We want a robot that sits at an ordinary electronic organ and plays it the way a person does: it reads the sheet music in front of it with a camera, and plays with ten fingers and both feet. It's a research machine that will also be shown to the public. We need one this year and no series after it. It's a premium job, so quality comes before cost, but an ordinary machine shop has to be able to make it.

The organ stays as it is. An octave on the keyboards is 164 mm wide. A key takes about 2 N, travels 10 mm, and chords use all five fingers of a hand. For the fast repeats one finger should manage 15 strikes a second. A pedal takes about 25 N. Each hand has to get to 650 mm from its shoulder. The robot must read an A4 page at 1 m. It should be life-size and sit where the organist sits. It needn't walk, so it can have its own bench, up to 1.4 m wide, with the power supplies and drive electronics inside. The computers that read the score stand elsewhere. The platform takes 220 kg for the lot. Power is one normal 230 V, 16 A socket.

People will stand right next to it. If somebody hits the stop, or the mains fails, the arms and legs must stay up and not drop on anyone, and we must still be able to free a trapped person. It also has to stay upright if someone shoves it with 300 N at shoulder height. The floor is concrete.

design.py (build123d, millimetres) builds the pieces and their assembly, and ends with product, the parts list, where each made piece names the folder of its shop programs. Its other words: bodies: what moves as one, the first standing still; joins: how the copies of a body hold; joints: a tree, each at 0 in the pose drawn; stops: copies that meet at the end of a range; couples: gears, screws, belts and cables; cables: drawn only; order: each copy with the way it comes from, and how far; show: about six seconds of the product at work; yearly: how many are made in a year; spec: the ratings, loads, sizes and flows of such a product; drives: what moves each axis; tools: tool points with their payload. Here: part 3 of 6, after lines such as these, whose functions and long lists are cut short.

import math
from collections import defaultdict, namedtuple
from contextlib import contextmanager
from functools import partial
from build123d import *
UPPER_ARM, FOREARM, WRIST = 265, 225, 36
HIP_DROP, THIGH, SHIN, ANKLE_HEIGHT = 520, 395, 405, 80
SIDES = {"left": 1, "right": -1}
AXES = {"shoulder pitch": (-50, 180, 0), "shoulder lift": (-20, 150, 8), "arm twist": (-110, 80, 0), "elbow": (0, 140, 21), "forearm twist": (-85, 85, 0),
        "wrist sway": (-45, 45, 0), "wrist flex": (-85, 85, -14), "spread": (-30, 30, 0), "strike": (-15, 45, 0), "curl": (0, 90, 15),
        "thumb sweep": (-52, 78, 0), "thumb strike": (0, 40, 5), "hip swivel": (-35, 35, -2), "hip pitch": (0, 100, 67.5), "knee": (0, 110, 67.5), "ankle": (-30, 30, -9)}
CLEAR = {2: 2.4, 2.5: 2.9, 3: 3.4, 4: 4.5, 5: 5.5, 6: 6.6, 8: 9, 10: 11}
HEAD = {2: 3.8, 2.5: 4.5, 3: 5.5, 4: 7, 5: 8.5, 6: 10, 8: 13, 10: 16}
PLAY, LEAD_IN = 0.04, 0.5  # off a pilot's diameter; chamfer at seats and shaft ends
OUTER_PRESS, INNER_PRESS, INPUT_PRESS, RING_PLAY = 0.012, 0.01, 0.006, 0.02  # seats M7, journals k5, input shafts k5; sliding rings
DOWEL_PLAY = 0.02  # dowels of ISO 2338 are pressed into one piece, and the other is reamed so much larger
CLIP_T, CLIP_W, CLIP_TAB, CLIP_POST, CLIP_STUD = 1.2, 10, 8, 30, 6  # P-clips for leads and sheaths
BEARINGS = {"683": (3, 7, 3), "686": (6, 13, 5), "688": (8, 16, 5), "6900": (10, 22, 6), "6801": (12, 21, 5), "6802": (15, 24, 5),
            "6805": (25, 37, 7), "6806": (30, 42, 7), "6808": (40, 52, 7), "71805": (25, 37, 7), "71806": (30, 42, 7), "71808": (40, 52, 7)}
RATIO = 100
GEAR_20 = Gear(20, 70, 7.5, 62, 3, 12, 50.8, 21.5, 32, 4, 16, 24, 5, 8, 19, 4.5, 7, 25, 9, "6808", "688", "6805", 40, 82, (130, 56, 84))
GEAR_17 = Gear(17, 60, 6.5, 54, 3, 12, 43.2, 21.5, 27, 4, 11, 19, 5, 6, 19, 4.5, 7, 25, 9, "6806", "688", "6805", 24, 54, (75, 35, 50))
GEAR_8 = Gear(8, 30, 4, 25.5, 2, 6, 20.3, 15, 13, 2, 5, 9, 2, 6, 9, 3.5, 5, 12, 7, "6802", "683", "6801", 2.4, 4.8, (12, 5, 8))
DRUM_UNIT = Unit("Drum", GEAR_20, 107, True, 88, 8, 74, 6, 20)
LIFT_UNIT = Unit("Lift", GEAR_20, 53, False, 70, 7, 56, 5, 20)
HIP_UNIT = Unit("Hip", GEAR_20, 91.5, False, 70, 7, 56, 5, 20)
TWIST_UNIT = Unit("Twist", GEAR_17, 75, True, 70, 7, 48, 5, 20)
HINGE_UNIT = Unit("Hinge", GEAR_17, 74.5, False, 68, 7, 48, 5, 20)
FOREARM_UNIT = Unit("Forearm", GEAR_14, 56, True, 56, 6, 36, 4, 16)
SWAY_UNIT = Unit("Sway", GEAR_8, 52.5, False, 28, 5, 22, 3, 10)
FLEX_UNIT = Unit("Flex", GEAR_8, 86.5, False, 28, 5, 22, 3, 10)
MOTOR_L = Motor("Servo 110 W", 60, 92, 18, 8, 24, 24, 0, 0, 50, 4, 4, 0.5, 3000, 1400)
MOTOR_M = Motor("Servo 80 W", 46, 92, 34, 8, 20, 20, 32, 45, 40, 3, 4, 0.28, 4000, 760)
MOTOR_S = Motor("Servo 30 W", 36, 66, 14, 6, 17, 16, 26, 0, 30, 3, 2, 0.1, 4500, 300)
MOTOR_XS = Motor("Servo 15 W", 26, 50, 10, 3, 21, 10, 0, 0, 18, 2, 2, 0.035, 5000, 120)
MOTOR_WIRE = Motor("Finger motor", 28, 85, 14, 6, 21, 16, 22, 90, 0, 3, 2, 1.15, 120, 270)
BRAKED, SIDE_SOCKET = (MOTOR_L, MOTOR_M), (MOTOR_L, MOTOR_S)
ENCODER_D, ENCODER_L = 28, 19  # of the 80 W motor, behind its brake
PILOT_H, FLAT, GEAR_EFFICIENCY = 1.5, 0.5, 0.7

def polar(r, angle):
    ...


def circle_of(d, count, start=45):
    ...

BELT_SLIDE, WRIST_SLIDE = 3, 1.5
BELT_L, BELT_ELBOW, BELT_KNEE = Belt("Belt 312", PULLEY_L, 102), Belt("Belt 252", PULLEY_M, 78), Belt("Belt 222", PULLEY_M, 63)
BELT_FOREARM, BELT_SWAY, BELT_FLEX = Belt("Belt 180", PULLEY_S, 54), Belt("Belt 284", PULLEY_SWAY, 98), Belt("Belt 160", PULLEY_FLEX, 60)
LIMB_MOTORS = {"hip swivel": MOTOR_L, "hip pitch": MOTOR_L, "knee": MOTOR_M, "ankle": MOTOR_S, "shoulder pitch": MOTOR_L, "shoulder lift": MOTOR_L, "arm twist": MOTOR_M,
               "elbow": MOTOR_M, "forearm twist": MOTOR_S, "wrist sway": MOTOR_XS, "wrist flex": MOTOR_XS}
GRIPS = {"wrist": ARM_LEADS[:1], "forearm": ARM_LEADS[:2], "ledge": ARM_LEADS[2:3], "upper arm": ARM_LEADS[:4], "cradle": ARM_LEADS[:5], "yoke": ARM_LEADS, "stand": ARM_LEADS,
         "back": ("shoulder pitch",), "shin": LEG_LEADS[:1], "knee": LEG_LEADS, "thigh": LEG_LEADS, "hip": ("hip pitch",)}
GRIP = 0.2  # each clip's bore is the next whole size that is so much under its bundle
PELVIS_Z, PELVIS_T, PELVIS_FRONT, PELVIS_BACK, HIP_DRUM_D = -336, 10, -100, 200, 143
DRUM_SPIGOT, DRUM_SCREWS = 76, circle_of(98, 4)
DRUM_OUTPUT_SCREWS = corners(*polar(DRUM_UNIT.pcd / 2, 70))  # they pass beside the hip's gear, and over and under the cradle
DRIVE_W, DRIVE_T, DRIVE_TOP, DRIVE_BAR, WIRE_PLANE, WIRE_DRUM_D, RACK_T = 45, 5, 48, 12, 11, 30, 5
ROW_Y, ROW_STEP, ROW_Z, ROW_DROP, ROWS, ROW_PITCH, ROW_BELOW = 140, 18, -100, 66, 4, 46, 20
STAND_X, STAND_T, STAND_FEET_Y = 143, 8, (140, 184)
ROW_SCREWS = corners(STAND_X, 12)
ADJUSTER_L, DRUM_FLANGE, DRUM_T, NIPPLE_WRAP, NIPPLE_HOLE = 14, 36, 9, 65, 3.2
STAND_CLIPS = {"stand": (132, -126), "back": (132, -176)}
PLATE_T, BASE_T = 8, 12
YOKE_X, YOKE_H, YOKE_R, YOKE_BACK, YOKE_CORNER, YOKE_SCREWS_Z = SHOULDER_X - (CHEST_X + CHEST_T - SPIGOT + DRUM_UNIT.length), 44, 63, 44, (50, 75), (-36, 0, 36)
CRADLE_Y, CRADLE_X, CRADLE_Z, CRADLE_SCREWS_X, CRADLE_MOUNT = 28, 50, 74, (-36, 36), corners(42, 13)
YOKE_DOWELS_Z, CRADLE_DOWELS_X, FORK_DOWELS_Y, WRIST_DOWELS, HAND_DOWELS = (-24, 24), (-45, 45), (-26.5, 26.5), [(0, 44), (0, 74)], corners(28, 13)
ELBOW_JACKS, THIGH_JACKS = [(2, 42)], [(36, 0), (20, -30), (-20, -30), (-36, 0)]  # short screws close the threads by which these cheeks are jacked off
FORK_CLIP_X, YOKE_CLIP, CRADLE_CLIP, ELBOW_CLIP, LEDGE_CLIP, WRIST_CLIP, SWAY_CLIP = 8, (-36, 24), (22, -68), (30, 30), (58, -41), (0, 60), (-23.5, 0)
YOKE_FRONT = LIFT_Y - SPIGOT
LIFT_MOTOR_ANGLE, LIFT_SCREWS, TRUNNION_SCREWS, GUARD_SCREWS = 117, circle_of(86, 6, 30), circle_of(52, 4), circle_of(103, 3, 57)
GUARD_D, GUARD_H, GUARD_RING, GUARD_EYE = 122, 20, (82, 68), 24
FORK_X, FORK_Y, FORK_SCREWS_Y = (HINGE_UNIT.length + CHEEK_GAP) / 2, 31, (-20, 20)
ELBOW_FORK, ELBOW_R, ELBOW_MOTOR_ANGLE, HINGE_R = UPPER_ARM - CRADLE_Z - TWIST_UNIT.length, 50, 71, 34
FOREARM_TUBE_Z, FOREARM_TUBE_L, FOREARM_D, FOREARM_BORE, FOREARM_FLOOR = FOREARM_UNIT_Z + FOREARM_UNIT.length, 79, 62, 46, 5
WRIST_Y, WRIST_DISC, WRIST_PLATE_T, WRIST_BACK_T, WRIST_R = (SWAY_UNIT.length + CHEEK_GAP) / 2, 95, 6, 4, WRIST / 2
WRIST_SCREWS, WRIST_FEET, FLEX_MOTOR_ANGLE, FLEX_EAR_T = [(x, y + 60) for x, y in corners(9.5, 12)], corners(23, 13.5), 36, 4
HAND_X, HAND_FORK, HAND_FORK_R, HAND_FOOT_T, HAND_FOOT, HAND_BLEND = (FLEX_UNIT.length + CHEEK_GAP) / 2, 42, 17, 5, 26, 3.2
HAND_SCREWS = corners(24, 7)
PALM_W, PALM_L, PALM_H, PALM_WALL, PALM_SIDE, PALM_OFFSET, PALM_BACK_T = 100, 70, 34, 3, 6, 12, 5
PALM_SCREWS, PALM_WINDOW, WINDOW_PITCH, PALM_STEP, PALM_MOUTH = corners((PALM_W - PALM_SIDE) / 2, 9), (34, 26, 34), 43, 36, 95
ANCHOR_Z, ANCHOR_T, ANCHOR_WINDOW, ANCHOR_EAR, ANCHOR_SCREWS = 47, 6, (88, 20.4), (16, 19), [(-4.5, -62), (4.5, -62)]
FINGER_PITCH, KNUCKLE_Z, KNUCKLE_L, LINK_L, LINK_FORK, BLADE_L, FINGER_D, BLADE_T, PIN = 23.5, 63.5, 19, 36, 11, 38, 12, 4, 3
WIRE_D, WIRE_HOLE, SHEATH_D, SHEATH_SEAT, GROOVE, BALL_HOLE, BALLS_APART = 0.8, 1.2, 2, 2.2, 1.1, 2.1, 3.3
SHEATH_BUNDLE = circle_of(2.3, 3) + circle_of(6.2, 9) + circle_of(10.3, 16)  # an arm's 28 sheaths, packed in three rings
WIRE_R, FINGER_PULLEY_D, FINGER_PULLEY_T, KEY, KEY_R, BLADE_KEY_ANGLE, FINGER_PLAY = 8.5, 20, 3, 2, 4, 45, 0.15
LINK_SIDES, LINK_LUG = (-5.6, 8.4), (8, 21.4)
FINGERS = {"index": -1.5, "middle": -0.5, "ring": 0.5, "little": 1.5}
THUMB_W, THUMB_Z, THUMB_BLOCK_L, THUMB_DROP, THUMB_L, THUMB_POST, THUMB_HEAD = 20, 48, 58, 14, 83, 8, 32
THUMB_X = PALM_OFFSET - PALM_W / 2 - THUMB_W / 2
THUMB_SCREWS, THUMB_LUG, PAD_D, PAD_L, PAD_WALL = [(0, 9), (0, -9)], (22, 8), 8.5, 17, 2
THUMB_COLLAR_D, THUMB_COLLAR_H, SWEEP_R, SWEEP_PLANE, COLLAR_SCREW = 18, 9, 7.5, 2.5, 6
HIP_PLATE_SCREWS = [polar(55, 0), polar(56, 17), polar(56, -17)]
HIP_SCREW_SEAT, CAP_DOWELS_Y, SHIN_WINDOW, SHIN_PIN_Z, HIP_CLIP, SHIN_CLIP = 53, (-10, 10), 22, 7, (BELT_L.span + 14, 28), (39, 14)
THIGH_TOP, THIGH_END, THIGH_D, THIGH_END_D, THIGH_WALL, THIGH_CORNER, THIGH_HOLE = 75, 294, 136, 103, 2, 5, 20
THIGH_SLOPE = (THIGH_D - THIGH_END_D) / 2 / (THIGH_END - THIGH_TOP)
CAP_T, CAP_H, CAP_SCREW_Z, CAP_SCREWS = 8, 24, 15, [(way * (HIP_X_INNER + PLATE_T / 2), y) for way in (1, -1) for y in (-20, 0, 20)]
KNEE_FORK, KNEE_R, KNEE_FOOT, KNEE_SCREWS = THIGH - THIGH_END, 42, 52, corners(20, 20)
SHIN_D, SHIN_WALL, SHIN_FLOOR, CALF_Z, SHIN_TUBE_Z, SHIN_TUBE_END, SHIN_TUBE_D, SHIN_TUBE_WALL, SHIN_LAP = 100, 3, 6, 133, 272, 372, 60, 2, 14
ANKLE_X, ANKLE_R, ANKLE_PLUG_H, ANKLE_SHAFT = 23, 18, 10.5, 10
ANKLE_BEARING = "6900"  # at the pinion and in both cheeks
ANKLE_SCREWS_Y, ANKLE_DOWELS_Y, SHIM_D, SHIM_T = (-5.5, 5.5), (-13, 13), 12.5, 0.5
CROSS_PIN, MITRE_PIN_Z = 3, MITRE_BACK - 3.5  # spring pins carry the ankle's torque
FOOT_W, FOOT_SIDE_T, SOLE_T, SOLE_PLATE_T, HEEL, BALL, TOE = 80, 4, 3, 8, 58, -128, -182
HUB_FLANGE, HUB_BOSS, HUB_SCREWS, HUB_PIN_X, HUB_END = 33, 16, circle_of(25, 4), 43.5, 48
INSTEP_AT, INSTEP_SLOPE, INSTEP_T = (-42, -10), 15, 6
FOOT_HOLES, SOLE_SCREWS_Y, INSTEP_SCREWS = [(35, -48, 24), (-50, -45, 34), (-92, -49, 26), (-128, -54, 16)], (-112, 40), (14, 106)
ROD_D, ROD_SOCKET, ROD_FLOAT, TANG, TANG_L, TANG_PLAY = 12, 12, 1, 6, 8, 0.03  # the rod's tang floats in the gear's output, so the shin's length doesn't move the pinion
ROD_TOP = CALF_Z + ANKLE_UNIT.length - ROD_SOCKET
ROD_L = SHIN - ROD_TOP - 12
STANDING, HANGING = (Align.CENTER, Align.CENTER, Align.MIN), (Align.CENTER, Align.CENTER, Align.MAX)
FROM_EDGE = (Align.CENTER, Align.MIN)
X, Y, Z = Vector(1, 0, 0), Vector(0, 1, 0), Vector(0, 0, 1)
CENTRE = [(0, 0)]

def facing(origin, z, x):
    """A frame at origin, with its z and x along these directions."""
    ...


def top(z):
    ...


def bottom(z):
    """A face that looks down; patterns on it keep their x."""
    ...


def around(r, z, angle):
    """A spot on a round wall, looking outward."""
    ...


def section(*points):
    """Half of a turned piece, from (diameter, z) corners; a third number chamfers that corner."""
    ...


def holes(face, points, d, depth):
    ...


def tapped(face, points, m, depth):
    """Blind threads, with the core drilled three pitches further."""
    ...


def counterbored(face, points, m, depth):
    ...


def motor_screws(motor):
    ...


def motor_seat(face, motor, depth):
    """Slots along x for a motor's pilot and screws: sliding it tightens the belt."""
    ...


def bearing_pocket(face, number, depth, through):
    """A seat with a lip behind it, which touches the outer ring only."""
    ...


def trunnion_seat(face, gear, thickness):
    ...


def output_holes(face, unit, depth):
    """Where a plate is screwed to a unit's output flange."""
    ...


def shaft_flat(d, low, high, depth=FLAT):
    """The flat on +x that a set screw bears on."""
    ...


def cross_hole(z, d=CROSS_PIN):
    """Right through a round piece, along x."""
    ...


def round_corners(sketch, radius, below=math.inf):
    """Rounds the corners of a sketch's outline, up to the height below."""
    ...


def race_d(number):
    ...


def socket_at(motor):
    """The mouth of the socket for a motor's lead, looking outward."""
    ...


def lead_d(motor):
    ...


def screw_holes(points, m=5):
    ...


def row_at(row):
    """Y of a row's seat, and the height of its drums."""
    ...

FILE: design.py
def make_drive_stand():
    steps = [(y, z + rise) for y, z in map(row_at, range(ROWS)) for rise in (ROW_BELOW + 3, ROW_BELOW + 3 - ROW_DROP)][:-1]
    with BuildPart() as stand:
        with BuildSketch():
            Polygon(*steps, (steps[-1][0], PELVIS_Z), (128, PELVIS_Z), (128, PELVIS_Z + 20), (110, PELVIS_Z + 60), (110, steps[0][1]), align=None)
        extrude(amount=STAND_T)
        for y, z in map(row_at, range(ROWS)):
            tapped(facing((y, z, STAND_T / 2), X, Y), [(v, 0) for u, v in ROW_SCREWS if u > 0], 3, 8)
        tapped(facing((0, PELVIS_Z, STAND_T / 2), -Y, X), [(y, 0) for y in STAND_FEET_Y], 4, 8)
        holes(top(STAND_T), STAND_CLIPS.values(), 4, STAND_T)
    return stand.part


def make_drive_bracket():
    high = WIRE_PLANE + 5
    with BuildPart() as bracket:
        with BuildSketch() as outline:
            with Locations((0, -12)):
                Rectangle(DRIVE_W, DRIVE_TOP + 12, align=FROM_EDGE)
            Circle(19)
            round_corners(outline, 3.5)
        extrude(amount=DRIVE_T)
        with BuildSketch():
            add(outline.sketch)
            with Locations((0, DRIVE_TOP - DRIVE_BAR)):
                Rectangle(2 * DRIVE_W, DRIVE_BAR, align=FROM_EDGE, mode=Mode.INTERSECT)
            with Locations((0, DRIVE_TOP - DRIVE_BAR - 2)):
                Circle(9, mode=Mode.SUBTRACT)
        extrude(amount=high)
        holes(top(DRIVE_T), CENTRE, 10, DRIVE_T)
        counterbored(top(DRIVE_T), motor_screws(MOTOR_WIRE), 3, DRIVE_T)
        holes(facing((0, DRIVE_TOP, WIRE_PLANE), Y, X), [(WIRE_DRUM_D / 2, 0), (-WIRE_DRUM_D / 2, 0)], 5, DRIVE_BAR)
    return bracket.part


def make_wire_drum():
    with BuildPart() as wheel:
        grooved(MOTOR_WIRE.shaft + 0.02, DRUM_FLANGE, DRUM_T, WIRE_DRUM_D / 2, DRUM_T / 2)
        rim = around(DRUM_FLANGE / 2, DRUM_T / 2, 0)
        holes(rim, CENTRE, 3, DRUM_FLANGE / 2)
        holes(rim, CENTRE, CLEAR[3], 4.5)  # the set screw's thread begins under the groove
        holes(bottom(0), [polar(WIRE_DRUM_D / 2, way * (90 - NIPPLE_WRAP)) for way in (1, -1)], NIPPLE_HOLE, DRUM_T / 2 + 2)
    return wheel.part


# ================================================================ Arm
def make_yoke_base():
    with BuildPart() as base:
        with Locations(((YOKE_BACK - YOKE_FRONT) / 2, 0)):
            Box(YOKE_FRONT + YOKE_BACK, 2 * YOKE_H, BASE_T, align=STANDING)
        holes(top(BASE_T), CENTRE, DRUM_UNIT.pilot, BASE_T)
        counterbored(top(BASE_T), DRUM_OUTPUT_SCREWS, DRUM_UNIT.m, BASE_T)
        for x, way in ((YOKE_BACK, X), (-YOKE_FRONT, -X)):
            tapped(facing((x, 0, BASE_T / 2), way, Y), [(z, 0) for z in YOKE_SCREWS_Z], 6, 10)
            holes(facing((x, 0, BASE_T / 2), way, Y), [(z, 0) for z in YOKE_DOWELS_Z], 5, 8)
    return base.part


YOKE_SCREWS = [(BASE_T / 2 - YOKE_X, z) for z in YOKE_SCREWS_Z]
YOKE_DOWELS = [(BASE_T / 2 - YOKE_X, z) for z in YOKE_DOWELS_Z]


def make_yoke_front():
    motor = polar(BELT_L.span, LIFT_MOTOR_ANGLE)
    with BuildPart() as plate:
        with BuildSketch() as outline:
            Circle(YOKE_R)
            Polygon((-YOKE_X, -YOKE_H), (0, -YOKE_H), (YOKE_CORNER[0], 0), YOKE_CORNER, (-YOKE_X, YOKE_CORNER[1]), align=None)
            with Locations(motor):
                Circle(32)
            round_corners(outline, 2)
        extrude(amount=PLATE_T)
        face = top(PLATE_T)
        holes(face, CENTRE, DRUM_SPIGOT, PLATE_T)
        holes(face * Rot(0, 0, LIFT_MOTOR_ANGLE), LIFT_SCREWS, CLEAR[4], PLATE_T)
        holes(face, YOKE_SCREWS, CLEAR[6], PLATE_T)
        holes(face, YOKE_DOWELS, 5 + DOWEL_PLAY, PLATE_T)
        holes(face, GUARD_SCREWS, 4, PLATE_T)
        motor_seat(face * Pos(*motor) * Rot(0, 0, LIFT_MOTOR_ANGLE), MOTOR_L, PLATE_T)
    return plate.part

def make_yoke_back():
    with BuildPart() as plate:
        with BuildSketch() as outline:
            Circle(YOKE_R)
            Rectangle(YOKE_X, 2 * YOKE_H, align=(Align.MAX, Align.CENTER))
            round_corners(outline, 2)
        extrude(amount=PLATE_T)
        holes(top(PLATE_T), CENTRE, 40, PLATE_T)
        holes(top(PLATE_T), TRUNNION_SCREWS + [YOKE_CLIP], 4, PLATE_T)
        holes(top(PLATE_T), YOKE_SCREWS, CLEAR[6], PLATE_T)
        holes(top(PLATE_T), YOKE_DOWELS, 5 + DOWEL_PLAY, PLATE_T)
    return plate.part


def make_trunnion():
    bore, _, width = BEARINGS[GEAR_20.trunnion]
    shoulder, land = CRADLE_Y + 0.5 - YOKE_BACK, round(race_d(GEAR_20.trunnion) - 0.6)
    with BuildPart() as pin:
        revolve(section((16, 6, 1), (65, 6, 1), (65, 0), (40 - PLAY, 0), (40 - PLAY, -PLATE_T, LEAD_IN), (land, -PLATE_T), (land, shoulder), (bore, shoulder),
                        (bore, shoulder - width, LEAD_IN), (16, shoulder - width, 1)), axis=Axis.Z)
        holes(top(6), TRUNNION_SCREWS, CLEAR[4], 6)
    return pin.part


def make_shoulder_guard():
    """Covers the pulley of the right shoulder; it lies in the frame of the yoke's plate."""
    with BuildPart() as guard:
        revolve(section((95, 0), (GUARD_D, 0), (GUARD_D, GUARD_H - 8), (GUARD_D - 8, GUARD_H), (GUARD_RING[0], GUARD_H), (GUARD_RING[0], GUARD_H - 1), (GUARD_EYE, GUARD_H - 1),
                        (GUARD_EYE, GUARD_H - 3), (60, GUARD_H - 3), (60, 6), (95, 6)), axis=Axis.Z)
        with Locations(Rot(0, 0, 180 - LIFT_MOTOR_ANGLE)):
            Box(GUARD_D, 42, GUARD_H - 3, align=(Align.MIN, Align.CENTER, Align.MIN), mode=Mode.SUBTRACT)  # way out for the belt
        holes(top(GUARD_H), [(-x, y) for x, y in GUARD_SCREWS], CLEAR[4], GUARD_H)
        holes(top(GUARD_H), [(-x, y) for x, y in GUARD_SCREWS], HEAD[4] + 0.5, 6)
        holes(top(GUARD_H - 1), [(0, 25)], 14, 2)
    return guard.part


def make_guard_ring():
    with BuildPart() as ring:
        revolve(section((GUARD_RING[1], 0), (GUARD_RING[0] - 0.1, 0), (GUARD_RING[0] - 0.1, 4, 1), (GUARD_RING[1], 4, 1)), axis=Axis.Z)
    return ring.part


def make_guard_plug():
    with BuildPart() as plug:
        revolve(section((0, -2), (13.9, -2), (13.9, 0), (17, 0), (17, 3, LEAD_IN), (0, 3)), axis=Axis.Z)
    return plug.part


CRADLE_SCREWS = [(x, BASE_T / 2 - CRADLE_Z) for x in CRADLE_SCREWS_X]
CRADLE_DOWELS = [(x, BASE_T / 2 - CRADLE_Z) for x in CRADLE_DOWELS_X]


def cradle_cheek():
    with BuildSketch() as outline:
        Circle(36)
        Polygon((-CRADLE_X, -CRADLE_Z), (CRADLE_X, -CRADLE_Z), (CRADLE_X, BASE_T - CRADLE_Z), (34, 0), (-34, 0), (-CRADLE_X, BASE_T - CRADLE_Z), align=None)
    extrude(outline.sketch, amount=PLATE_T)
    holes(top(PLATE_T), CRADLE_SCREWS, CLEAR[6], PLATE_T)
    holes(top(PLATE_T), CRADLE_DOWELS, 5 + DOWEL_PLAY, PLATE_T)


def make_cradle_drive_cheek():
    with BuildPart() as cheek:
        cradle_cheek()
        output_holes(top(PLATE_T), LIFT_UNIT, PLATE_T)
    return cheek.part


def make_cradle_idle_cheek():
    with BuildPart() as cheek:
        cradle_cheek()
        trunnion_seat(top(PLATE_T), GEAR_20, PLATE_T)
        holes(top(PLATE_T), [(way * CRADLE_CLIP[0], CRADLE_CLIP[1]) for way in (1, -1)], 4, PLATE_T)  # one for each arm
    return cheek.part


def make_cradle_base():
    with BuildPart() as base:
        Box(2 * CRADLE_X, 2 * CRADLE_Y, BASE_T, align=STANDING)
        holes(top(BASE_T), CENTRE, MOTOR_M.d + 0.5, BASE_T)
        holes(top(BASE_T), CRADLE_MOUNT, CLEAR[4], BASE_T)
        for way in (Y, -Y):
            tapped(facing(way * CRADLE_Y + Z * BASE_T / 2, way, X), [(x, 0) for x in CRADLE_SCREWS_X], 6, 10)
            holes(facing(way * CRADLE_Y + Z * BASE_T / 2, way, X), [(x, 0) for x in CRADLE_DOWELS_X], 5, 8)
    return base.part


def make_fork_base():
    with BuildPart() as base:  # of the elbows and the knees
        Box(2 * FORK_X, 2 * FORK_Y, BASE_T, align=STANDING)
        holes(top(BASE_T), CENTRE, TWIST_UNIT.pilot, BASE_T)
        counterbored(bottom(0), circle_of(TWIST_UNIT.pcd, 4), 5, BASE_T)
        for way in (X, -X):
            tapped(facing(way * FORK_X + Z * BASE_T / 2, way, Y), [(y, 0) for y in FORK_SCREWS_Y], 5, 10)
            holes(facing(way * FORK_X + Z * BASE_T / 2, way, Y), [(y, 0) for y in FORK_DOWELS_Y], 4, 8)
        tapped(facing((0, FORK_Y, BASE_T / 2), Y, X), [(FORK_CLIP_X, 0), (-FORK_CLIP_X, 0)], 4, 9.5)  # for a clip or its post, on either side
    return base.part


def fork_screws(length):
    return [(x, length - BASE_T / 2) for x in FORK_SCREWS_Y]


def fork_dowels(length):
    return [(x, length - BASE_T / 2) for x in FORK_DOWELS_Y]


def fork_cheek(length, radius, motor):
    """A cheek of elbow or knee, round the joint at the origin and up to its base."""
    with BuildSketch() as outline:
        Circle(radius)
        Rectangle(2 * FORK_Y, length, align=FROM_EDGE)
        SlotCenterPoint((motor[0] / 2, motor[1] / 2), motor, 56)
        round_corners(outline, 10, length - 5)
    extrude(outline.sketch, amount=PLATE_T)
    holes(top(PLATE_T), fork_screws(length), CLEAR[5], PLATE_T)
    holes(top(PLATE_T), fork_dowels(length), 4 + DOWEL_PLAY, PLATE_T)


def make_elbow_motor_cheek(side=1):
    motor = polar(BELT_ELBOW.span, ELBOW_MOTOR_ANGLE)
    with BuildPart() as cheek:
        fork_cheek(ELBOW_FORK, ELBOW_R, motor)
        trunnion_seat(bottom(0), GEAR_17, PLATE_T)
        holes(top(PLATE_T), ELBOW_JACKS, 4, PLATE_T)
        motor_seat(top(PLATE_T) * Pos(*motor) * Rot(0, 0, ELBOW_MOTOR_ANGLE), MOTOR_M, PLATE_T)
        if side < 0:
            mirror(about=Plane.YZ, mode=Mode.REPLACE)
    return cheek.part


def make_elbow_drive_cheek():
    motor = polar(BELT_ELBOW.span, ELBOW_MOTOR_ANGLE)
    with BuildPart() as cheek:
        fork_cheek(ELBOW_FORK, ELBOW_R, motor)
        output_holes(top(PLATE_T), HINGE_UNIT, PLATE_T)
        holes(top(PLATE_T), [motor], ENCODER_D + BELT_SLIDE + 1, PLATE_T)  # for the motor's encoder
        holes(top(PLATE_T), [ELBOW_CLIP], 4, PLATE_T)
    return cheek.part


def make_forearm_tube():
    with BuildPart() as forearm:
        revolve(section((FOREARM_UNIT.pilot, 0), (FOREARM_D, 0, 1), (FOREARM_D, -FOREARM_TUBE_L, 1), (FOREARM_BORE, -FOREARM_TUBE_L), (FOREARM_BORE, -FOREARM_FLOOR),
                        (FOREARM_UNIT.pilot, -FOREARM_FLOOR)), axis=Axis.Z)
        Box(FOREARM_D, 2 * WRIST_Y, FOREARM_TUBE_L, align=HANGING, mode=Mode.INTERSECT)
        holes(top(0), circle_of(FOREARM_UNIT.pcd, 4), CLEAR[4], FOREARM_FLOOR)
        wrist = FOREARM_TUBE_Z - FOREARM
        holes(facing((0, -WRIST_Y, wrist), -Y, X), [(0, BELT_SWAY.span)], MOTOR_XS.d + WRIST_SLIDE, 2 * WRIST_Y)
        for way in (1, -1):
            holes(facing((0, way * WRIST_Y, wrist), way * Y, -way * X), WRIST_SCREWS, 3, 9)
            holes(facing((0, way * WRIST_Y, wrist), way * Y, -way * X), WRIST_DOWELS, 4, 9)
    return forearm.part


def make_wrist_disc():
    with BuildPart() as plate:
        with BuildSketch() as outline:
            Circle(WRIST_DISC / 2)
            Rectangle(34, BELT_SWAY.span + 17, align=FROM_EDGE)
            round_corners(outline, 5)
        extrude(amount=WRIST_PLATE_T)
        trunnion_seat(bottom(0), GEAR_8, WRIST_PLATE_T)
        holes(top(WRIST_PLATE_T), WRIST_SCREWS, CLEAR[3], WRIST_PLATE_T)
        holes(top(WRIST_PLATE_T), WRIST_DOWELS, 4 + DOWEL_PLAY, WRIST_PLATE_T)
        motor_seat(top(WRIST_PLATE_T) * Pos(0, BELT_SWAY.span) * Rot(0, 0, 90), MOTOR_XS, WRIST_PLATE_T)
    return plate.part


def make_wrist_back_plate():
    with BuildPart() as plate:
        with BuildSketch():
            Circle(16)
            Rectangle(32, 79, align=FROM_EDGE)
        extrude(amount=WRIST_BACK_T)
        output_holes(top(WRIST_BACK_T), SWAY_UNIT, WRIST_BACK_T)
        holes(top(WRIST_BACK_T), WRIST_SCREWS, CLEAR[3], WRIST_BACK_T)
        holes(top(WRIST_BACK_T), WRIST_DOWELS, 4 + DOWEL_PLAY, WRIST_BACK_T)
        holes(top(WRIST_BACK_T), [WRIST_CLIP], 4, WRIST_BACK_T)
    return plate.part


# ================================================================ Hand
def hand_angle():
    """An angle bracket: the cheek round the origin, its foot toward -y and reaching inward."""
    with BuildSketch() as outline:
        Circle(HAND_FORK_R)
        Rectangle(2 * HAND_FORK_R, HAND_FORK, align=(Align.CENTER, Align.MAX))
    extrude(outline.sketch, amount=WRIST_PLATE_T)
    with BuildSketch(Plane.YZ) as heel:
        inside = HAND_FOOT_T - HAND_FORK
        Polygon((-HAND_FORK, -HAND_FOOT), (inside, -HAND_FOOT), (inside, 0), (inside + 2 * HAND_BLEND, 0), (inside + 2 * HAND_BLEND, WRIST_PLATE_T), (-HAND_FORK, WRIST_PLATE_T), align=None)
        fillet(heel.vertices().sort_by_distance((inside, 0))[0], HAND_BLEND)
    extrude(heel.sketch, amount=HAND_FORK_R, both=True)
    foot = facing((0, -HAND_FORK, -HAND_X), -Y, Z)
    holes(foot, [p for p in HAND_SCREWS if p[0] > 0], 3, HAND_FOOT_T)
    holes(foot, [p for p in HAND_DOWELS if p[0] > 0], 4 + DOWEL_PLAY, HAND_FOOT_T)


def make_hand_idle_angle():
    with BuildPart() as angle:
        hand_angle()
        trunnion_seat(bottom(0), GEAR_8, WRIST_PLATE_T)
    return angle.part


def make_hand_drive_angle():
    with BuildPart() as angle:
        hand_angle()
        output_holes(top(WRIST_PLATE_T), FLEX_UNIT, WRIST_PLATE_T)
    return angle.part


PALM_BACK_SCREWS = [(x + PALM_OFFSET, y) for x, y in PALM_SCREWS] + [(THUMB_X, y) for _, y in THUMB_SCREWS]


def make_palm_back():
    with BuildPart() as plate:
        with Locations((PALM_OFFSET - THUMB_W / 2, 0)):
            Box(PALM_W + THUMB_W, PALM_H, PALM_BACK_T, align=HANGING)
        holes(top(0), HAND_SCREWS, CLEAR[3], PALM_BACK_T)
        holes(top(0), HAND_DOWELS, 4, PALM_BACK_T)
        counterbored(top(0), PALM_BACK_SCREWS, 2.5, PALM_BACK_T)
    return plate.part


PALM_INSIDE = (PALM_W - 2 * PALM_SIDE, PALM_H - 2 * PALM_WALL)


def make_palm_box():
    with BuildPart() as palm:
        with BuildSketch(Plane.XY.offset(-PALM_BACK_T)):
            RectangleRounded(PALM_W, PALM_H, 1)
            RectangleRounded(*PALM_INSIDE, 3.5, mode=Mode.SUBTRACT)
        extrude(amount=PALM_BACK_T - PALM_L)
        with BuildSketch(Plane.XY.offset(-PALM_STEP)):  # wider round the knuckles' pulleys
            RectangleRounded(PALM_MOUTH, PALM_INSIDE[1], 3.5)
        extrude(amount=PALM_STEP - PALM_L, mode=Mode.SUBTRACT)
        back = facing((0, -PALM_H / 2, 0), -Y, X)
        with BuildSketch(back):
            with Locations((0, -PALM_WINDOW[2])), GridLocations(WINDOW_PITCH, 0, 2, 1):
                RectangleRounded(*PALM_WINDOW[:2], 5)
        extrude(amount=-PALM_WALL, mode=Mode.SUBTRACT)
        holes(back, [(k * FINGER_PITCH, -KNUCKLE_Z) for k in FINGERS.values()] + [(0, -ANCHOR_Z - ANCHOR_T / 2)], PIN, PALM_H)
        holes(facing((PALM_W / 2, 0, 0), X, Y), ANCHOR_SCREWS, CLEAR[2.5], PALM_W)
        tapped(top(-PALM_BACK_T), PALM_SCREWS, 2.5, 7)
    return palm.part


# A finger's pulleys lie at the far end of the knuckle's barrel, and beside the blades in the link's two forks
BARREL_END = PALM_INSIDE[1] / 2 - FINGER_PLAY
PULLEY_X = BLADE_T / 2 + FINGER_PLAY
FORK_SLOT = (-PULLEY_X, PULLEY_X + FINGER_PULLEY_T + FINGER_PLAY)
SPREAD_PLANE, STRIKE_PLANE = FINGER_PULLEY_T / 2 - BARREL_END, PULLEY_X + FINGER_PULLEY_T / 2
# Where the six sheaths of a finger leave the palm, from its pivot. Each pair stands on the piece just before its joint, so no axis moves another's wire
WIRE_ENDS = {"spread": [(way * WIRE_R, SPREAD_PLANE + 0.25) for way in (-1, 1)], "strike": [(STRIKE_PLANE, way * WIRE_R) for way in (1, -1)],
             "curl": [(-STRIKE_PLANE, way * WIRE_R) for way in (1, -1)]}


def sheath_seats(face, points, depth, through):
    holes(face, points, SHEATH_SEAT, depth)
    holes(face, points, WIRE_HOLE, through)


def make_tube_anchor():
    with BuildPart() as anchor:  # a frame, screwed by its ears and pinned in the middle
        with BuildSketch() as frame:
            RectangleRounded(PALM_MOUTH - 0.1, PALM_INSIDE[1] - 0.1, 3.5)
            RectangleRounded(*ANCHOR_WINDOW, 2.1, mode=Mode.SUBTRACT)
        extrude(amount=-ANCHOR_T)
        with BuildSketch():
            add(frame.sketch)
            Rectangle(PALM_MOUTH, ANCHOR_EAR[0], mode=Mode.INTERSECT)
        extrude(amount=-ANCHOR_EAR[1])
        sheath_seats(top(0), [(k * FINGER_PITCH + x, y) for k in FINGERS.values() for x, y in WIRE_ENDS["spread"]], ANCHOR_T / 2, ANCHOR_T)
        holes(facing((0, PALM_H / 2, -ANCHOR_T / 2), Y, X), CENTRE, PIN + 0.1, PALM_H)
        holes(facing((PALM_W / 2, 0, ANCHOR_Z), X, Y), ANCHOR_SCREWS, 2.5, PALM_W)
    return anchor.part


def grooved(bore, d, high, pitch_radius, plane):
    """A wheel with one groove for its two wires."""
    floor, low, up = 2 * pitch_radius - WIRE_D, plane - GROOVE / 2, plane + GROOVE / 2
    revolve(section((bore, 0), (d, 0), (d, low), (floor, low), (floor, up), (d, up), (d, high), (bore, high)), axis=Axis.Z)


def ball_angle(pitch_radius):
    return math.degrees(math.asin(BALLS_APART / (2 * pitch_radius - WIRE_D)))


def ball_holes(high, pitch_radius, toward):
    """Across the floor of the groove, one for each wire."""
    holes(top(high), [polar(pitch_radius - WIRE_D / 2, toward + way * ball_angle(pitch_radius)) for way in (1, -1)], BALL_HOLE, high)


def make_finger_pulley():
    with BuildPart() as wheel:
        grooved(PIN + 0.1, FINGER_PULLEY_D, FINGER_PULLEY_T, WIRE_R, FINGER_PULLEY_T / 2)
        ball_holes(FINGER_PULLEY_T, WIRE_R, 0)
        holes(top(FINGER_PULLEY_T), [(KEY_R, 0)], KEY, FINGER_PULLEY_T)
    return wheel.part


def make_knuckle():
    r, seat = FINGER_D / 2, FINGER_PULLEY_T - BARREL_END
    with BuildPart() as knuckle:
        with BuildSketch(Plane.YZ):
            with Locations((0, -KNUCKLE_L / 2)):
                SlotCenterToCenter(KNUCKLE_L, FINGER_D, rotation=90)
            Rectangle(FINGER_D, FINGER_D, align=FROM_EDGE, mode=Mode.SUBTRACT)
        extrude(amount=BLADE_T / 2, both=True)
        with Locations(facing((0, seat, 0), Y, X)):
            Cylinder(r, BARREL_END - seat, align=STANDING)
        with BuildSketch(Plane.XZ) as web:
            Circle(r)
            Rectangle(BLADE_T, FINGER_D, align=(Align.CENTER, Align.MAX))
            fillet(web.vertices().filter_by_position(Axis.Y, -r, 1 - r), 3)
        extrude(amount=r, both=True)
        sheath_seats(top(r), WIRE_ENDS["strike"], r, FINGER_D)
        holes(top(r), WIRE_ENDS["curl"], SHEATH_D + 0.4, FINGER_D)  # these sheaths slide through
        holes(facing((0, seat, -KEY_R), -Y, X), CENTRE, KEY, 3)
        holes(facing((0, PALM_H / 2, 0), Y, X), CENTRE, PIN + 0.1, PALM_H)
        holes(facing((r, 0, -KNUCKLE_L), X, Y), CENTRE, PIN + 0.1, FINGER_D)
    return knuckle.part


def make_finger_link():
    (near, far), (lug, lug_h) = LINK_SIDES, LINK_LUG
    with BuildPart() as link:
        with BuildSketch(Plane.YZ.offset(near)) as outline:
            with Locations((0, -LINK_L / 2)):
                SlotCenterToCenter(LINK_L, FINGER_D, rotation=90)
                RectangleRounded(lug_h, lug, 1)  # the sheaths of the curling wire stand on these lugs
            fillet([corner for corner in outline.vertices() if abs(abs(corner.X) - FINGER_D / 2) < 0.01 and -LINK_L + 1 < corner.Y < -1], 1.6)
        extrude(amount=far - near)
        with Locations((sum(FORK_SLOT) / 2, 0, 0), (sum(FORK_SLOT) / 2, 0, -LINK_L)):
            Box(FORK_SLOT[1] - FORK_SLOT[0], 2 * FINGER_D, 2 * LINK_FORK, mode=Mode.SUBTRACT)
        holes(facing((far, 0, 0), X, Y), [(0, 0), (0, -LINK_L)], PIN, far - near)
        holes(facing((far, 0, -KEY_R), X, Y), CENTRE, KEY, far - FORK_SLOT[1])
        sheath_seats(top((lug - LINK_L) / 2 + 1), WIRE_ENDS["strike"], lug / 2 + 1, lug + 1)
    return link.part


def make_blade(length):
    r, tip = FINGER_D / 2, BLADE_T / 2
    with BuildPart() as blade:
        with BuildSketch() as outline:
            Circle(r)
            Polygon((-r + 2, 0), (-tip, 16 - length), (-tip, -length), (tip, -length), (tip, 16 - length), (r - 2, 0), align=None)
            fillet(outline.vertices().filter_by_position(Axis.Y, -r, -1), 4)
        extrude(amount=BLADE_T)
        holes(top(BLADE_T), CENTRE, PIN + 0.1, BLADE_T)
        holes(top(BLADE_T), [polar(KEY_R, -90 - BLADE_KEY_ANGLE)], KEY, BLADE_T)  # so both wires lie 30 degrees or more round the pulley at both ends of the curl
    return blade.part


THUMB_FACE = PALM_H / 2 + 0.1
THUMB_SHEATHS = [(way * SWEEP_R, -THUMB_FACE - SWEEP_PLANE) for way in (-1, 1)]


def make_thumb_block():
    with BuildPart() as block:
        with Locations((0, 0, -PALM_BACK_T)):
            Box(THUMB_W, PALM_H, THUMB_BLOCK_L - PALM_BACK_T, align=HANGING)
        with Locations((0, -PALM_H / 2, -THUMB_LUG[0])):  # holds the sheaths of the sweeping wire
            Box(THUMB_W, 2 * SWEEP_PLANE + 1, THUMB_LUG[1], align=(Align.CENTER, Align.MAX, Align.MAX))
        sheath_seats(top(-THUMB_LUG[0]), THUMB_SHEATHS, THUMB_LUG[1] / 2, THUMB_LUG[1])
        holes(facing((0, -PALM_H / 2, 0), -Y, X), [(0, -THUMB_Z)], THUMB_POST, PALM_H)
        tapped(top(-PALM_BACK_T), THUMB_SCREWS, 2.5, 7)
    return block.part


def make_thumb_post():
    high, pivot, (near, far) = THUMB_FACE + THUMB_COLLAR_H, -THUMB_FACE - THUMB_DROP, LINK_SIDES
    end = pivot - LINK_FORK
    with BuildPart() as post:  # its head is a fork like a link's, with the striking wire's seats in its back
        revolve(section((0, high), (THUMB_POST - 0.06, high, LEAD_IN), (THUMB_POST - 0.06, -THUMB_FACE), (THUMB_HEAD, -THUMB_FACE), (THUMB_HEAD, end, LEAD_IN), (0, end)), axis=Axis.Z)
        with Locations(((near + far) / 2, 0)):
            Box(far - near, THUMB_HEAD, -2 * end, mode=Mode.INTERSECT)
        with BuildSketch(Plane.XY.offset(end)):
            with Locations((sum(FORK_SLOT) / 2, LINK_FORK)):
                RectangleRounded(FORK_SLOT[1] - FORK_SLOT[0], THUMB_HEAD, 2.1, align=(Align.CENTER, Align.MAX))
        extrude(amount=2 * LINK_FORK - 0.5, mode=Mode.SUBTRACT)
        holes(around(far, pivot, 0), CENTRE, PIN, far - near)
        sheath_seats(facing((0, THUMB_HEAD / 2, pivot), Y, X), WIRE_ENDS["strike"], 3, THUMB_HEAD / 4)
        shaft_flat(THUMB_POST, PALM_H / 2 + 1, high)
    return post.part


def make_thumb_collar():
    with BuildPart() as collar:  # the pulley of the sweeping wire
        grooved(THUMB_POST, THUMB_COLLAR_D, THUMB_COLLAR_H, SWEEP_R, SWEEP_PLANE)
        holes(around(THUMB_COLLAR_D / 2, COLLAR_SCREW, 0), CENTRE, 3, THUMB_COLLAR_D / 2)
        ball_holes(THUMB_COLLAR_H, SWEEP_R, 270)
    return collar.part


# ================================================================ Leg
def make_hip_motor_plate():
    with BuildPart() as plate:
        with BuildSketch() as outline:
            with Locations((40, 0)):
                Rectangle(BELT_L.span - 6, 68, align=(Align.MIN, Align.CENTER))
            Circle(47, mode=Mode.SUBTRACT)
            with Locations((0, 0)):
                Rectangle(92, 80, mode=Mode.SUBTRACT)
            fillet(outline.vertices().group_by(Axis.X)[-1], 12)
        extrude(amount=PLATE_T)
        holes(top(PLATE_T), HIP_PLATE_SCREWS, CLEAR[4], PLATE_T)
        holes(top(PLATE_T), [(HIP_CLIP[0], way * HIP_CLIP[1]) for way in (1, -1)], 4, PLATE_T)  # one for each leg
        motor_seat(top(PLATE_T) * Pos(BELT_L.span, 0), MOTOR_L, PLATE_T)
    return plate.part


def thigh_cheek():
    with BuildSketch() as outline:
        Circle(44)
        Rectangle(66, THIGH_TOP, align=(Align.CENTER, Align.MAX))
        fillet(outline.vertices().filter_by_position(Axis.Y, 1 - THIGH_TOP, -1), 20)
    extrude(outline.sketch, amount=PLATE_T)
    tapped(facing((0, -THIGH_TOP, PLATE_T / 2), -Y, X), [(y, 0) for x, y in CAP_SCREWS if x > 0], 4, 10)
    holes(facing((0, -THIGH_TOP, PLATE_T / 2), -Y, X), [(y, 0) for y in CAP_DOWELS_Y], 3, 8)


def make_thigh_idle_cheek():
    with BuildPart() as cheek:
        thigh_cheek()
        trunnion_seat(bottom(0), GEAR_20, PLATE_T)
        holes(top(PLATE_T), THIGH_JACKS, 4, PLATE_T)
    return cheek.part


def make_thigh_drive_cheek():
    with BuildPart() as cheek:
        thigh_cheek()
        output_holes(top(PLATE_T), HIP_UNIT, PLATE_T)
    return cheek.part


def thigh_bore(down):
    """Inside diameter of the cone, so far down from its mouth."""
    return THIGH_D - 2 * THIGH_WALL - 2 * THIGH_SLOPE * down


def cone_screws(out):
    """Four spots square to the cone, out beyond its inner face."""
    tilt = math.degrees(math.atan(THIGH_SLOPE))
    return [around(thigh_bore(CAP_SCREW_Z) / 2, -CAP_SCREW_Z, angle) * Rot(0, -tilt, 0) * Pos(0, 0, out) for angle in range(45, 360, 90)]


def make_thigh_cap():
    with BuildPart() as cap:
        revolve(section((50, 0), (thigh_bore(0) - 0.1, 0), (thigh_bore(CAP_H) - 0.1, -CAP_H, LEAD_IN), (117, -CAP_H), (117, -CAP_T), (50, -CAP_T)), axis=Axis.Z)
        holes(top(0), CAP_SCREWS, CLEAR[4], CAP_T)
        holes(top(0), [(way * CAP_SCREWS[0][0], y) for way in (1, -1) for y in CAP_DOWELS_Y], 3 + DOWEL_PLAY, CAP_T)
        for spot in cone_screws(0):
            holes(spot, CENTRE, 4, 8)
    return cap.part


def make_thigh_cone():
    length = THIGH_END - THIGH_TOP
    with BuildPart() as cone:
        with BuildSketch(Plane.XZ) as wall:
            Polygon((THIGH_HOLE / 2, -length), (THIGH_END_D / 2, -length), (THIGH_D / 2, 0), (thigh_bore(0) / 2, 0), (thigh_bore(length - THIGH_WALL) / 2, THIGH_WALL - length),
                    (THIGH_HOLE / 2, THIGH_WALL - length), align=None)
            for z, radius in ((-length, THIGH_CORNER + THIGH_WALL), (THIGH_WALL - length, THIGH_CORNER)):
                fillet(wall.vertices().filter_by_position(Axis.Y, z - 0.1, z + 0.1).sort_by(Axis.X)[-1], radius)
        revolve(axis=Axis.Z)
        holes(bottom(-length), circle_of(TWIST_UNIT.pcd, 4), CLEAR[5], THIGH_WALL)
        for spot in cone_screws(THIGH_WALL + 1):
            holes(spot, CENTRE, CLEAR[4], THIGH_WALL + 2)
    return cone.part


def make_thigh_ring():
    with BuildPart() as ring:  # bonded into the cone
        Cylinder(43, PLATE_T, align=STANDING)
        holes(top(PLATE_T), CENTRE, THIGH_HOLE, PLATE_T)
        holes(top(PLATE_T), circle_of(TWIST_UNIT.pcd, 4), 5, PLATE_T)
    return ring.part


def make_knee_motor_cheek():
    with BuildPart() as cheek:
        fork_cheek(KNEE_FORK, KNEE_R, (0, BELT_KNEE.span))
        trunnion_seat(bottom(0), GEAR_17, PLATE_T)
        motor_seat(top(PLATE_T) * Pos(0, BELT_KNEE.span) * Rot(0, 0, 90), MOTOR_M, PLATE_T)
    return cheek.part


def make_knee_drive_cheek():
    with BuildPart() as cheek:
        fork_cheek(KNEE_FORK, KNEE_R, (0, BELT_KNEE.span))
        output_holes(top(PLATE_T), HINGE_UNIT, PLATE_T)
        holes(top(PLATE_T), [(0, BELT_KNEE.span)], ENCODER_D + BELT_SLIDE + 1, PLATE_T)  # for the motor's encoder
    return cheek.part


def make_shin_cup():
    length, bore = CALF_Z - KNEE_FOOT, SHIN_D - 2 * SHIN_WALL
    with BuildPart() as cup:
        revolve(section((0, 3), (20 - PLAY, 3, LEAD_IN), (20 - PLAY, 0), (SHIN_D, 0, 2), (SHIN_D, -length), (bore, -length, LEAD_IN), (bore, -SHIN_FLOOR), (0, -SHIN_FLOOR)), axis=Axis.Z)
        holes(top(0), KNEE_SCREWS, CLEAR[5], SHIN_FLOOR)
        holes(top(0), [(way * SHIN_CLIP[0], SHIN_CLIP[1]) for way in (1, -1)], 4, SHIN_FLOOR)  # one for each leg
        holes(around(SHIN_D / 2, MOTOR_S.length - MOTOR_S.tail / 2 - length, 90), CENTRE, SHIN_WINDOW, 2 * SHIN_WALL)  # the ankle motor is plugged in through this
        for angle in range(0, 360, 90):
            holes(around(SHIN_D / 2, 5 - length, angle), CENTRE, CLEAR[4], SHIN_WALL + 1)
    return cup.part


def shin_pin_hole(z):
    """A spring pin at the back clocks each of the shin tube's bonded spigots."""
    holes(around(SHIN_TUBE_D / 2, z, 90), CENTRE, CROSS_PIN, 6)


def make_calf():
    length, bore, spigot = SHIN_TUBE_Z - CALF_Z, SHIN_D - 2 * SHIN_WALL, SHIN_TUBE_D - 2 * SHIN_TUBE_WALL - 0.2
    with BuildPart() as calf:
        revolve(section((bore, 0, LEAD_IN), (SHIN_D, 0), (SHIN_D, -12), (SHIN_TUBE_D + 2, -length), (spigot, -length), (spigot, -length - SHIN_LAP, LEAD_IN), (50, -length - SHIN_LAP),
                        (50, 4 - length), (SHIN_TUBE_D - 3, 4 - length), (bore, -12)), axis=Axis.Z)
        for angle in range(0, 360, 90):
            holes(around(SHIN_D / 2, -5, angle), CENTRE, CLEAR[4], SHIN_WALL + 1)
        shin_pin_hole(-length - SHIN_PIN_Z)
    return calf.part


def make_shin_tube():
    with BuildPart() as shin:
        Cylinder(SHIN_TUBE_D / 2, SHIN_TUBE_END - SHIN_TUBE_Z, align=HANGING)
        Hole(SHIN_TUBE_D / 2 - SHIN_TUBE_WALL)
        for z in (-SHIN_PIN_Z, SHIN_TUBE_Z - SHIN_TUBE_END + SHIN_PIN_Z):
            shin_pin_hole(z)
    return shin.part


ANKLE_SCREWS, ANKLE_DOWELS = ([(y, SHIN - SHIN_TUBE_END - ANKLE_PLUG_H / 2) for y in places] for places in (ANKLE_SCREWS_Y, ANKLE_DOWELS_Y))


def make_ankle_plug():
    spigot = SHIN_TUBE_D - 2 * SHIN_TUBE_WALL - 0.2
    with BuildPart() as plug:
        revolve(section((0, SHIN_LAP), (spigot, SHIN_LAP, LEAD_IN), (spigot, 0), (SHIN_TUBE_D, 0), (SHIN_TUBE_D, -ANKLE_PLUG_H), (0, -ANKLE_PLUG_H)), axis=Axis.Z)
        with Locations((0, 0, 0.5)), GridLocations(2 * ANKLE_X + 20, 0, 2, 1):
            Box(20, SHIN_TUBE_D, ANKLE_PLUG_H + 0.5, align=HANGING, mode=Mode.SUBTRACT)
        bearing_pocket(bottom(-ANKLE_PLUG_H), ANKLE_BEARING, BEARINGS[ANKLE_BEARING][2], ANKLE_PLUG_H + SHIN_LAP)
        for way in (X, -X):
            flat = facing(way * ANKLE_X - Z * ANKLE_PLUG_H / 2, way, Y)
            tapped(flat, [(y, 0) for y in ANKLE_SCREWS_Y], 4, 9)
            holes(flat, [(y, 0) for y in ANKLE_DOWELS_Y], 4, 8)
        shin_pin_hole(SHIN_PIN_Z)
    return plug.part


def make_ankle_cheek():
    with BuildPart() as cheek:
        with BuildSketch():
            Circle(ANKLE_R)
            Rectangle(2 * ANKLE_R, SHIN - SHIN_TUBE_END - 0.3, align=FROM_EDGE)
        extrude(amount=PLATE_T)
        bearing_pocket(top(PLATE_T), ANKLE_BEARING, BEARINGS[ANKLE_BEARING][2], PLATE_T)
        holes(top(PLATE_T), ANKLE_SCREWS, CLEAR[4], PLATE_T)
        holes(top(PLATE_T), ANKLE_DOWELS, 4 + DOWEL_PLAY, PLATE_T)
    return cheek.part


def make_ankle_rod():
    seat, journal = ROD_TOP - SHIN_TUBE_END - ANKLE_PLUG_H + BEARINGS[ANKLE_BEARING][2] + SHIM_T, ANKLE_SHAFT - RING_PLAY
    pilot, pilot_end = ROD_D - PLAY, -ROD_SOCKET - 2 * ROD_FLOAT
    with BuildPart() as rod:
        revolve(section((0, 0), (pilot, 0, LEAD_IN), (pilot, pilot_end), (ROD_D, pilot_end - 1), (ROD_D, seat), (journal, seat), (journal, -ROD_L, LEAD_IN), (0, -ROD_L)), axis=Axis.Z)
        with GridLocations(0, TANG - TANG_PLAY + ROD_D, 1, 2):
            Box(ROD_D, ROD_D, TANG_L, align=HANGING, mode=Mode.SUBTRACT)
        cross_hole(ROD_TOP - SHIN + MITRE_PIN_Z)
    return rod.part


def make_ankle_shaft():
    journal = ANKLE_SHAFT - RING_PLAY
    with BuildPart() as shaft:
        revolve(section((0, HUB_END), (journal, HUB_END, LEAD_IN), (journal, -HUB_END, LEAD_IN), (0, -HUB_END)), axis=Axis.Z)
        for z in (MITRE_PIN_Z, HUB_PIN_X, -HUB_PIN_X):
            cross_hole(z)
    return shaft.part

def make_ankle_hub():
    bearing_x, face = ANKLE_X + PLATE_T, FOOT_W / 2 - FOOT_SIDE_T
    with BuildPart() as hub:  # pinned on the shaft; it centres a side of the foot, and turns it by four screws
        revolve(section((ANKLE_SHAFT, bearing_x + SHIM_T), (SHIM_D, bearing_x + SHIM_T), (SHIM_D, bearing_x + 1), (HUB_FLANGE, bearing_x + 1, 0.3), (HUB_FLANGE, face, 0.3),
                        (HUB_BOSS - PLAY, face), (HUB_BOSS - PLAY, HUB_END, LEAD_IN), (ANKLE_SHAFT, HUB_END)), axis=Axis.Z)
        holes(top(face), HUB_SCREWS, 4, face - bearing_x)
        cross_hole(HUB_PIN_X)
    return hub.part


def instep_point(along, below):
    """(y, z) of a point along the instep from its rear edge, and below its face."""
    (a, b), (c, d) = polar(along, 180 + INSTEP_SLOPE), polar(below, 270 + INSTEP_SLOPE)
    return INSTEP_AT[0] + a + c, INSTEP_AT[1] + b + d


SOLE_Z = SOLE_T - ANKLE_HEIGHT
FOOT_SCREWS = [(y, SOLE_Z + SOLE_PLATE_T / 2) for y in SOLE_SCREWS_Y] + [instep_point(along, INSTEP_T / 2) for along in INSTEP_SCREWS]


def make_foot_side():
    with BuildPart() as side:
        with BuildSketch() as outline:
            Circle(20)
            Polygon((HEEL, SOLE_Z), (HEEL, -42), (42, -22), (26, -26), (19, 0), (-19, 0), (-28, -26), INSTEP_AT, instep_point(124, 0), instep_point(124, 12), (BALL, SOLE_Z), align=None)
            round_corners(outline, 3)
            for y, z, d in FOOT_HOLES:
                with Locations((y, z)):
                    Circle(d / 2, mode=Mode.SUBTRACT)
            screw_holes(FOOT_SCREWS, 3)
        extrude(amount=FOOT_SIDE_T)
        holes(top(FOOT_SIDE_T), CENTRE, HUB_BOSS, FOOT_SIDE_T)
        holes(top(FOOT_SIDE_T), HUB_SCREWS, CLEAR[4], FOOT_SIDE_T)
    return side.part


FOOT_INSIDE = FOOT_W - 2 * FOOT_SIDE_T


def make_instep():
    half, length = FOOT_INSIDE / 2, round((INSTEP_AT[0] - TOE) / math.cos(math.radians(INSTEP_SLOPE)))
    with BuildPart() as plate:
        with BuildSketch():
            Polygon((half, -8), (half - 12, 0), (12 - half, 0), (-half, -8), (-half, 22 - length), (14 - half, -length), (half - 14, -length), (half, 22 - length), align=None)
        extrude(amount=-INSTEP_T)
        for way in (1, -1):
            tapped(facing((way * half, 0, -INSTEP_T / 2), way * X, Y), [(-along, 0) for along in INSTEP_SCREWS], 3, 8)
    return plate.part


def make_sole_plate():
    with BuildPart() as plate:
        with BuildSketch():
            with Locations((0, BALL)):
                Rectangle(FOOT_INSIDE, HEEL - BALL, align=FROM_EDGE)
            with Locations((0, (HEEL + BALL) / 2)), GridLocations(0, 56, 1, 3):
                Circle(20, mode=Mode.SUBTRACT)
        extrude(amount=SOLE_PLATE_T)
        for way in (1, -1):
            tapped(facing((way * FOOT_INSIDE / 2, 0, SOLE_PLATE_T / 2), way * X, Y), [(y, 0) for y in SOLE_SCREWS_Y], 3, 8)
    return plate.part


def make_sole():
    with BuildPart() as sole:
        with BuildSketch():
            with Locations((0, BALL)):
                RectangleRounded(FOOT_INSIDE, HEEL - BALL, 4, align=FROM_EDGE)
        extrude(amount=SOLE_T)
    return sole.part


# ================================================================ Where each copy goes, what it moves with, and when it is fitted
PLACES, BODIES = defaultdict(list), defaultdict(list, trunk=[])
JOINS, JOINTS, STOPS, COUPLES, DRIVES, TOOLS = [], [], [], [], [], []
ORDER, FRAMES, LEADS, CLIPS, EARTHS = [], {}, {}, {}, []
open_steps = [ORDER]
TRAVEL = 250
SIDEWAYS = Rot(0, 0, 90)  # the set screws of pulleys look across the belt, where a key reaches them


def spot(at, *point):
    return [round(v, 3) for v in (at * Pos(*point)).position]


def heading(at, way):
    return [round(v, 5) for v in (at * Pos(way)).position - at.position]


def place(piece, body, at):
    PLACES[piece].append(at)
    BODIES[body].append(f"{piece}-{len(PLACES[piece])}")
    return BODIES[body][-1]


def step(names, at, way, travel=TRAVEL):
    open_steps[-1].append({"put": names, "from": heading(at, way), "travel": travel} if open_steps[-1] else {"put": names})
    return names


def put(piece, body, at, way=Z, travel=TRAVEL):
    """Fits one copy, which comes from the direction way of its own frame."""
    return step([place(piece, body, at)], at, way, travel)[0]


def put_all(piece, body, frames, way=Z, travel=TRAVEL):
    return step([place(piece, body, at) for at in frames], frames[0], way, travel)


@contextmanager
def aside(name, at, way=Z, travel=TRAVEL):
    """What is fitted inside this block is built aside, and goes in as one."""
    open_steps.append([])
    yield
    steps = open_steps.pop()
    first = not open_steps[-1]
    open_steps[-1].append({"group": name, "steps": steps})
    open_steps[-1].append({"put": ["@" + name]} if first else {"put": ["@" + name], "from": heading(at, way), "travel": travel})


def screws(size, body, face, points=CENTRE, kind="Screw", travel=60):
    return put_all(f"{kind} {size}", body, [face * Pos(*point) for point in points], travel=travel)


def dowels(d, length, body, face, points, host):
    """Pressed half their length into the face of host."""
    pins = put_all(f"Dowel {d}x{length}", body, [face * Pos(*point, -length / 2) for point in points], travel=30)
    JOINS.extend([pin, host, "press"] for pin in pins)


def packed(kinds):
    """The leads of these axes in a ring, each touching its neighbours: the bundle's diameter, and their places in its section."""
    sizes = [lead_d(LIMB_MOTORS[kind]) for kind in kinds]
    if len(sizes) == 1:
        return sizes[0], CENTRE
    for tenths in range(round(10 * (max(sizes) + min(sizes))), round(10 * sum(sizes)) + 1):
        d = tenths / 10
        gaps = [math.degrees(math.acos(max(-1, 1 - 2 * a * b / (d - a) / (d - b)))) for a, b in zip(sizes, sizes[1:] + sizes[:1])]
        if sum(gaps) <= 360:
            return d, [polar((d - size) / 2, sum(gaps[:k])) for k, size in enumerate(sizes)]


def clip(side, name, body, face, length=8):
    """A P-clip on a threaded hole, with its loop toward x. It is closed on its bundle, and squeezes the jackets."""
    bundle = packed(GRIPS[name])[0] if name in GRIPS else 2 * math.hypot(*SHEATH_BUNDLE[-1]) + SHEATH_D
    d = math.floor(bundle - GRIP)
    put(f"P-clip {d}", body, face, travel=30)
    screws(f"M4x{length}", body, face * top(2 * CLIP_T))
    CLIPS[side, name] = (body, face * Pos(CLIP_TAB + d / 2, 0, CLIP_T + d / 2))


def post_clip(side, name, body, face):
    put("Clip post", body, face, travel=30)
    clip(side, name, body, face * top(CLIP_POST))


def set_screw(m, length, body, shaft, d, z):
    screws(f"M{m}x{length}", body, shaft * around(d / 2 - FLAT + length, z, 0), kind="Set screw")


def cross_pin(length, body, shaft, z, hub):
    JOINS.append([put(f"Spring pin {CROSS_PIN}x{length}", body, shaft * facing((0, 0, z), X, Y), travel=40), hub, "press"])


def bearing(number, at, inner_body, outer_body, way, seat=None, journal=None):
    """Pressed either into its seat or onto its journal; gives the other ring, which slides."""
    inner, outer = step([place(f"Inner ring {number}", inner_body, at), place(f"Outer ring {number}", outer_body, at)], at, way)
    JOINS.append([outer, seat, "press"] if seat else [inner, journal, "press"])
    return inner if seat else outer


def moves_first(side, kind, name):
    """What brings a limb clear of the bench and of its neighbours, before this axis is run through its range."""
    other = next(hand for hand in SIDES if hand != side)
    if kind == "spread":
        own = FINGERS[name.split()[0]]
        return {f"{side} {finger} spread": math.copysign(AXES[kind][1], k - own) for finger, k in FINGERS.items() if k != own}
    if kind in ("shoulder lift", "arm twist", "elbow", "forearm twist", "wrist sway", "wrist flex", "thumb sweep"):
        return {f"{side} shoulder pitch": 70}
    return {"shoulder pitch": {f"{side} shoulder lift": 20, f"{side} elbow": 70}, "knee": {f"{side} hip pitch": 25},
            "hip swivel": {f"{hand} {joint}": angle for hand in SIDES for joint, angle in (("shoulder pitch", 70), ("hip pitch", 25))} | {f"{other} hip swivel": 37}}.get(kind)


def axis(side, kind, on, moves, at, way, name=None):
    """A driven hinge; gives the frame of the link that it moves, as the robot sits."""
    low, high, pose = AXES[kind]
    JOINTS.append({"name": f"{side} {name or kind}", "type": "hinge", "on": on, "moves": moves, "at": spot(at, 0, 0, 0), "axis": heading(at, way), "range": [low - pose, high - pose]})
    if first := moves_first(side, kind, name):
        JOINTS[-1]["after"] = first
    FRAMES[moves] = at * Location((0, 0, 0), way, pose)
    return FRAMES[moves]


def spindle(name, on, at):
    JOINTS.append({"name": name, "type": "hinge", "on": on, "moves": name, "at": spot(at, 0, 0, 0), "axis": heading(at, Z)})


def sense(first, second):
    """1 if two hinges turn the same way round, else -1."""
    a, b = (Vector(joint["axis"]) for joint in JOINTS if joint["name"] in (first, second))
    return 1 if a.dot(b) > 0 else -1


def servo(motor, joint, body, at, turn=Pos(), socket=0):
    """A motor with its face at the frame, and its socket turned so far from x; gives its case and its rotor."""
    spindle(f"{joint} motor", body, at)
    case = at * Rot(0, 0, socket)
    LEADS[joint] = (body, case * socket_at(motor))
    names = [place(f"{motor.name} case", body, case), place(f"{motor.name} rotor", f"{joint} motor", at * turn)]
    if motor is not MOTOR_WIRE:
        names.append(place(f"{motor.name} encoder", body, case))
    return step(names, at, -Z)[:2]


def drive(joint, motor, gear, pair):
    rated = min(motor.torque * RATIO * GEAR_EFFICIENCY, gear.rated)
    DRIVES.append({"joint": joint, "by": pair, "rated": round(rated, 1), "peak": round(min(2 * rated, gear.peak), 1), "speed": 6 * motor.rpm / RATIO, "brake": motor in BRAKED})
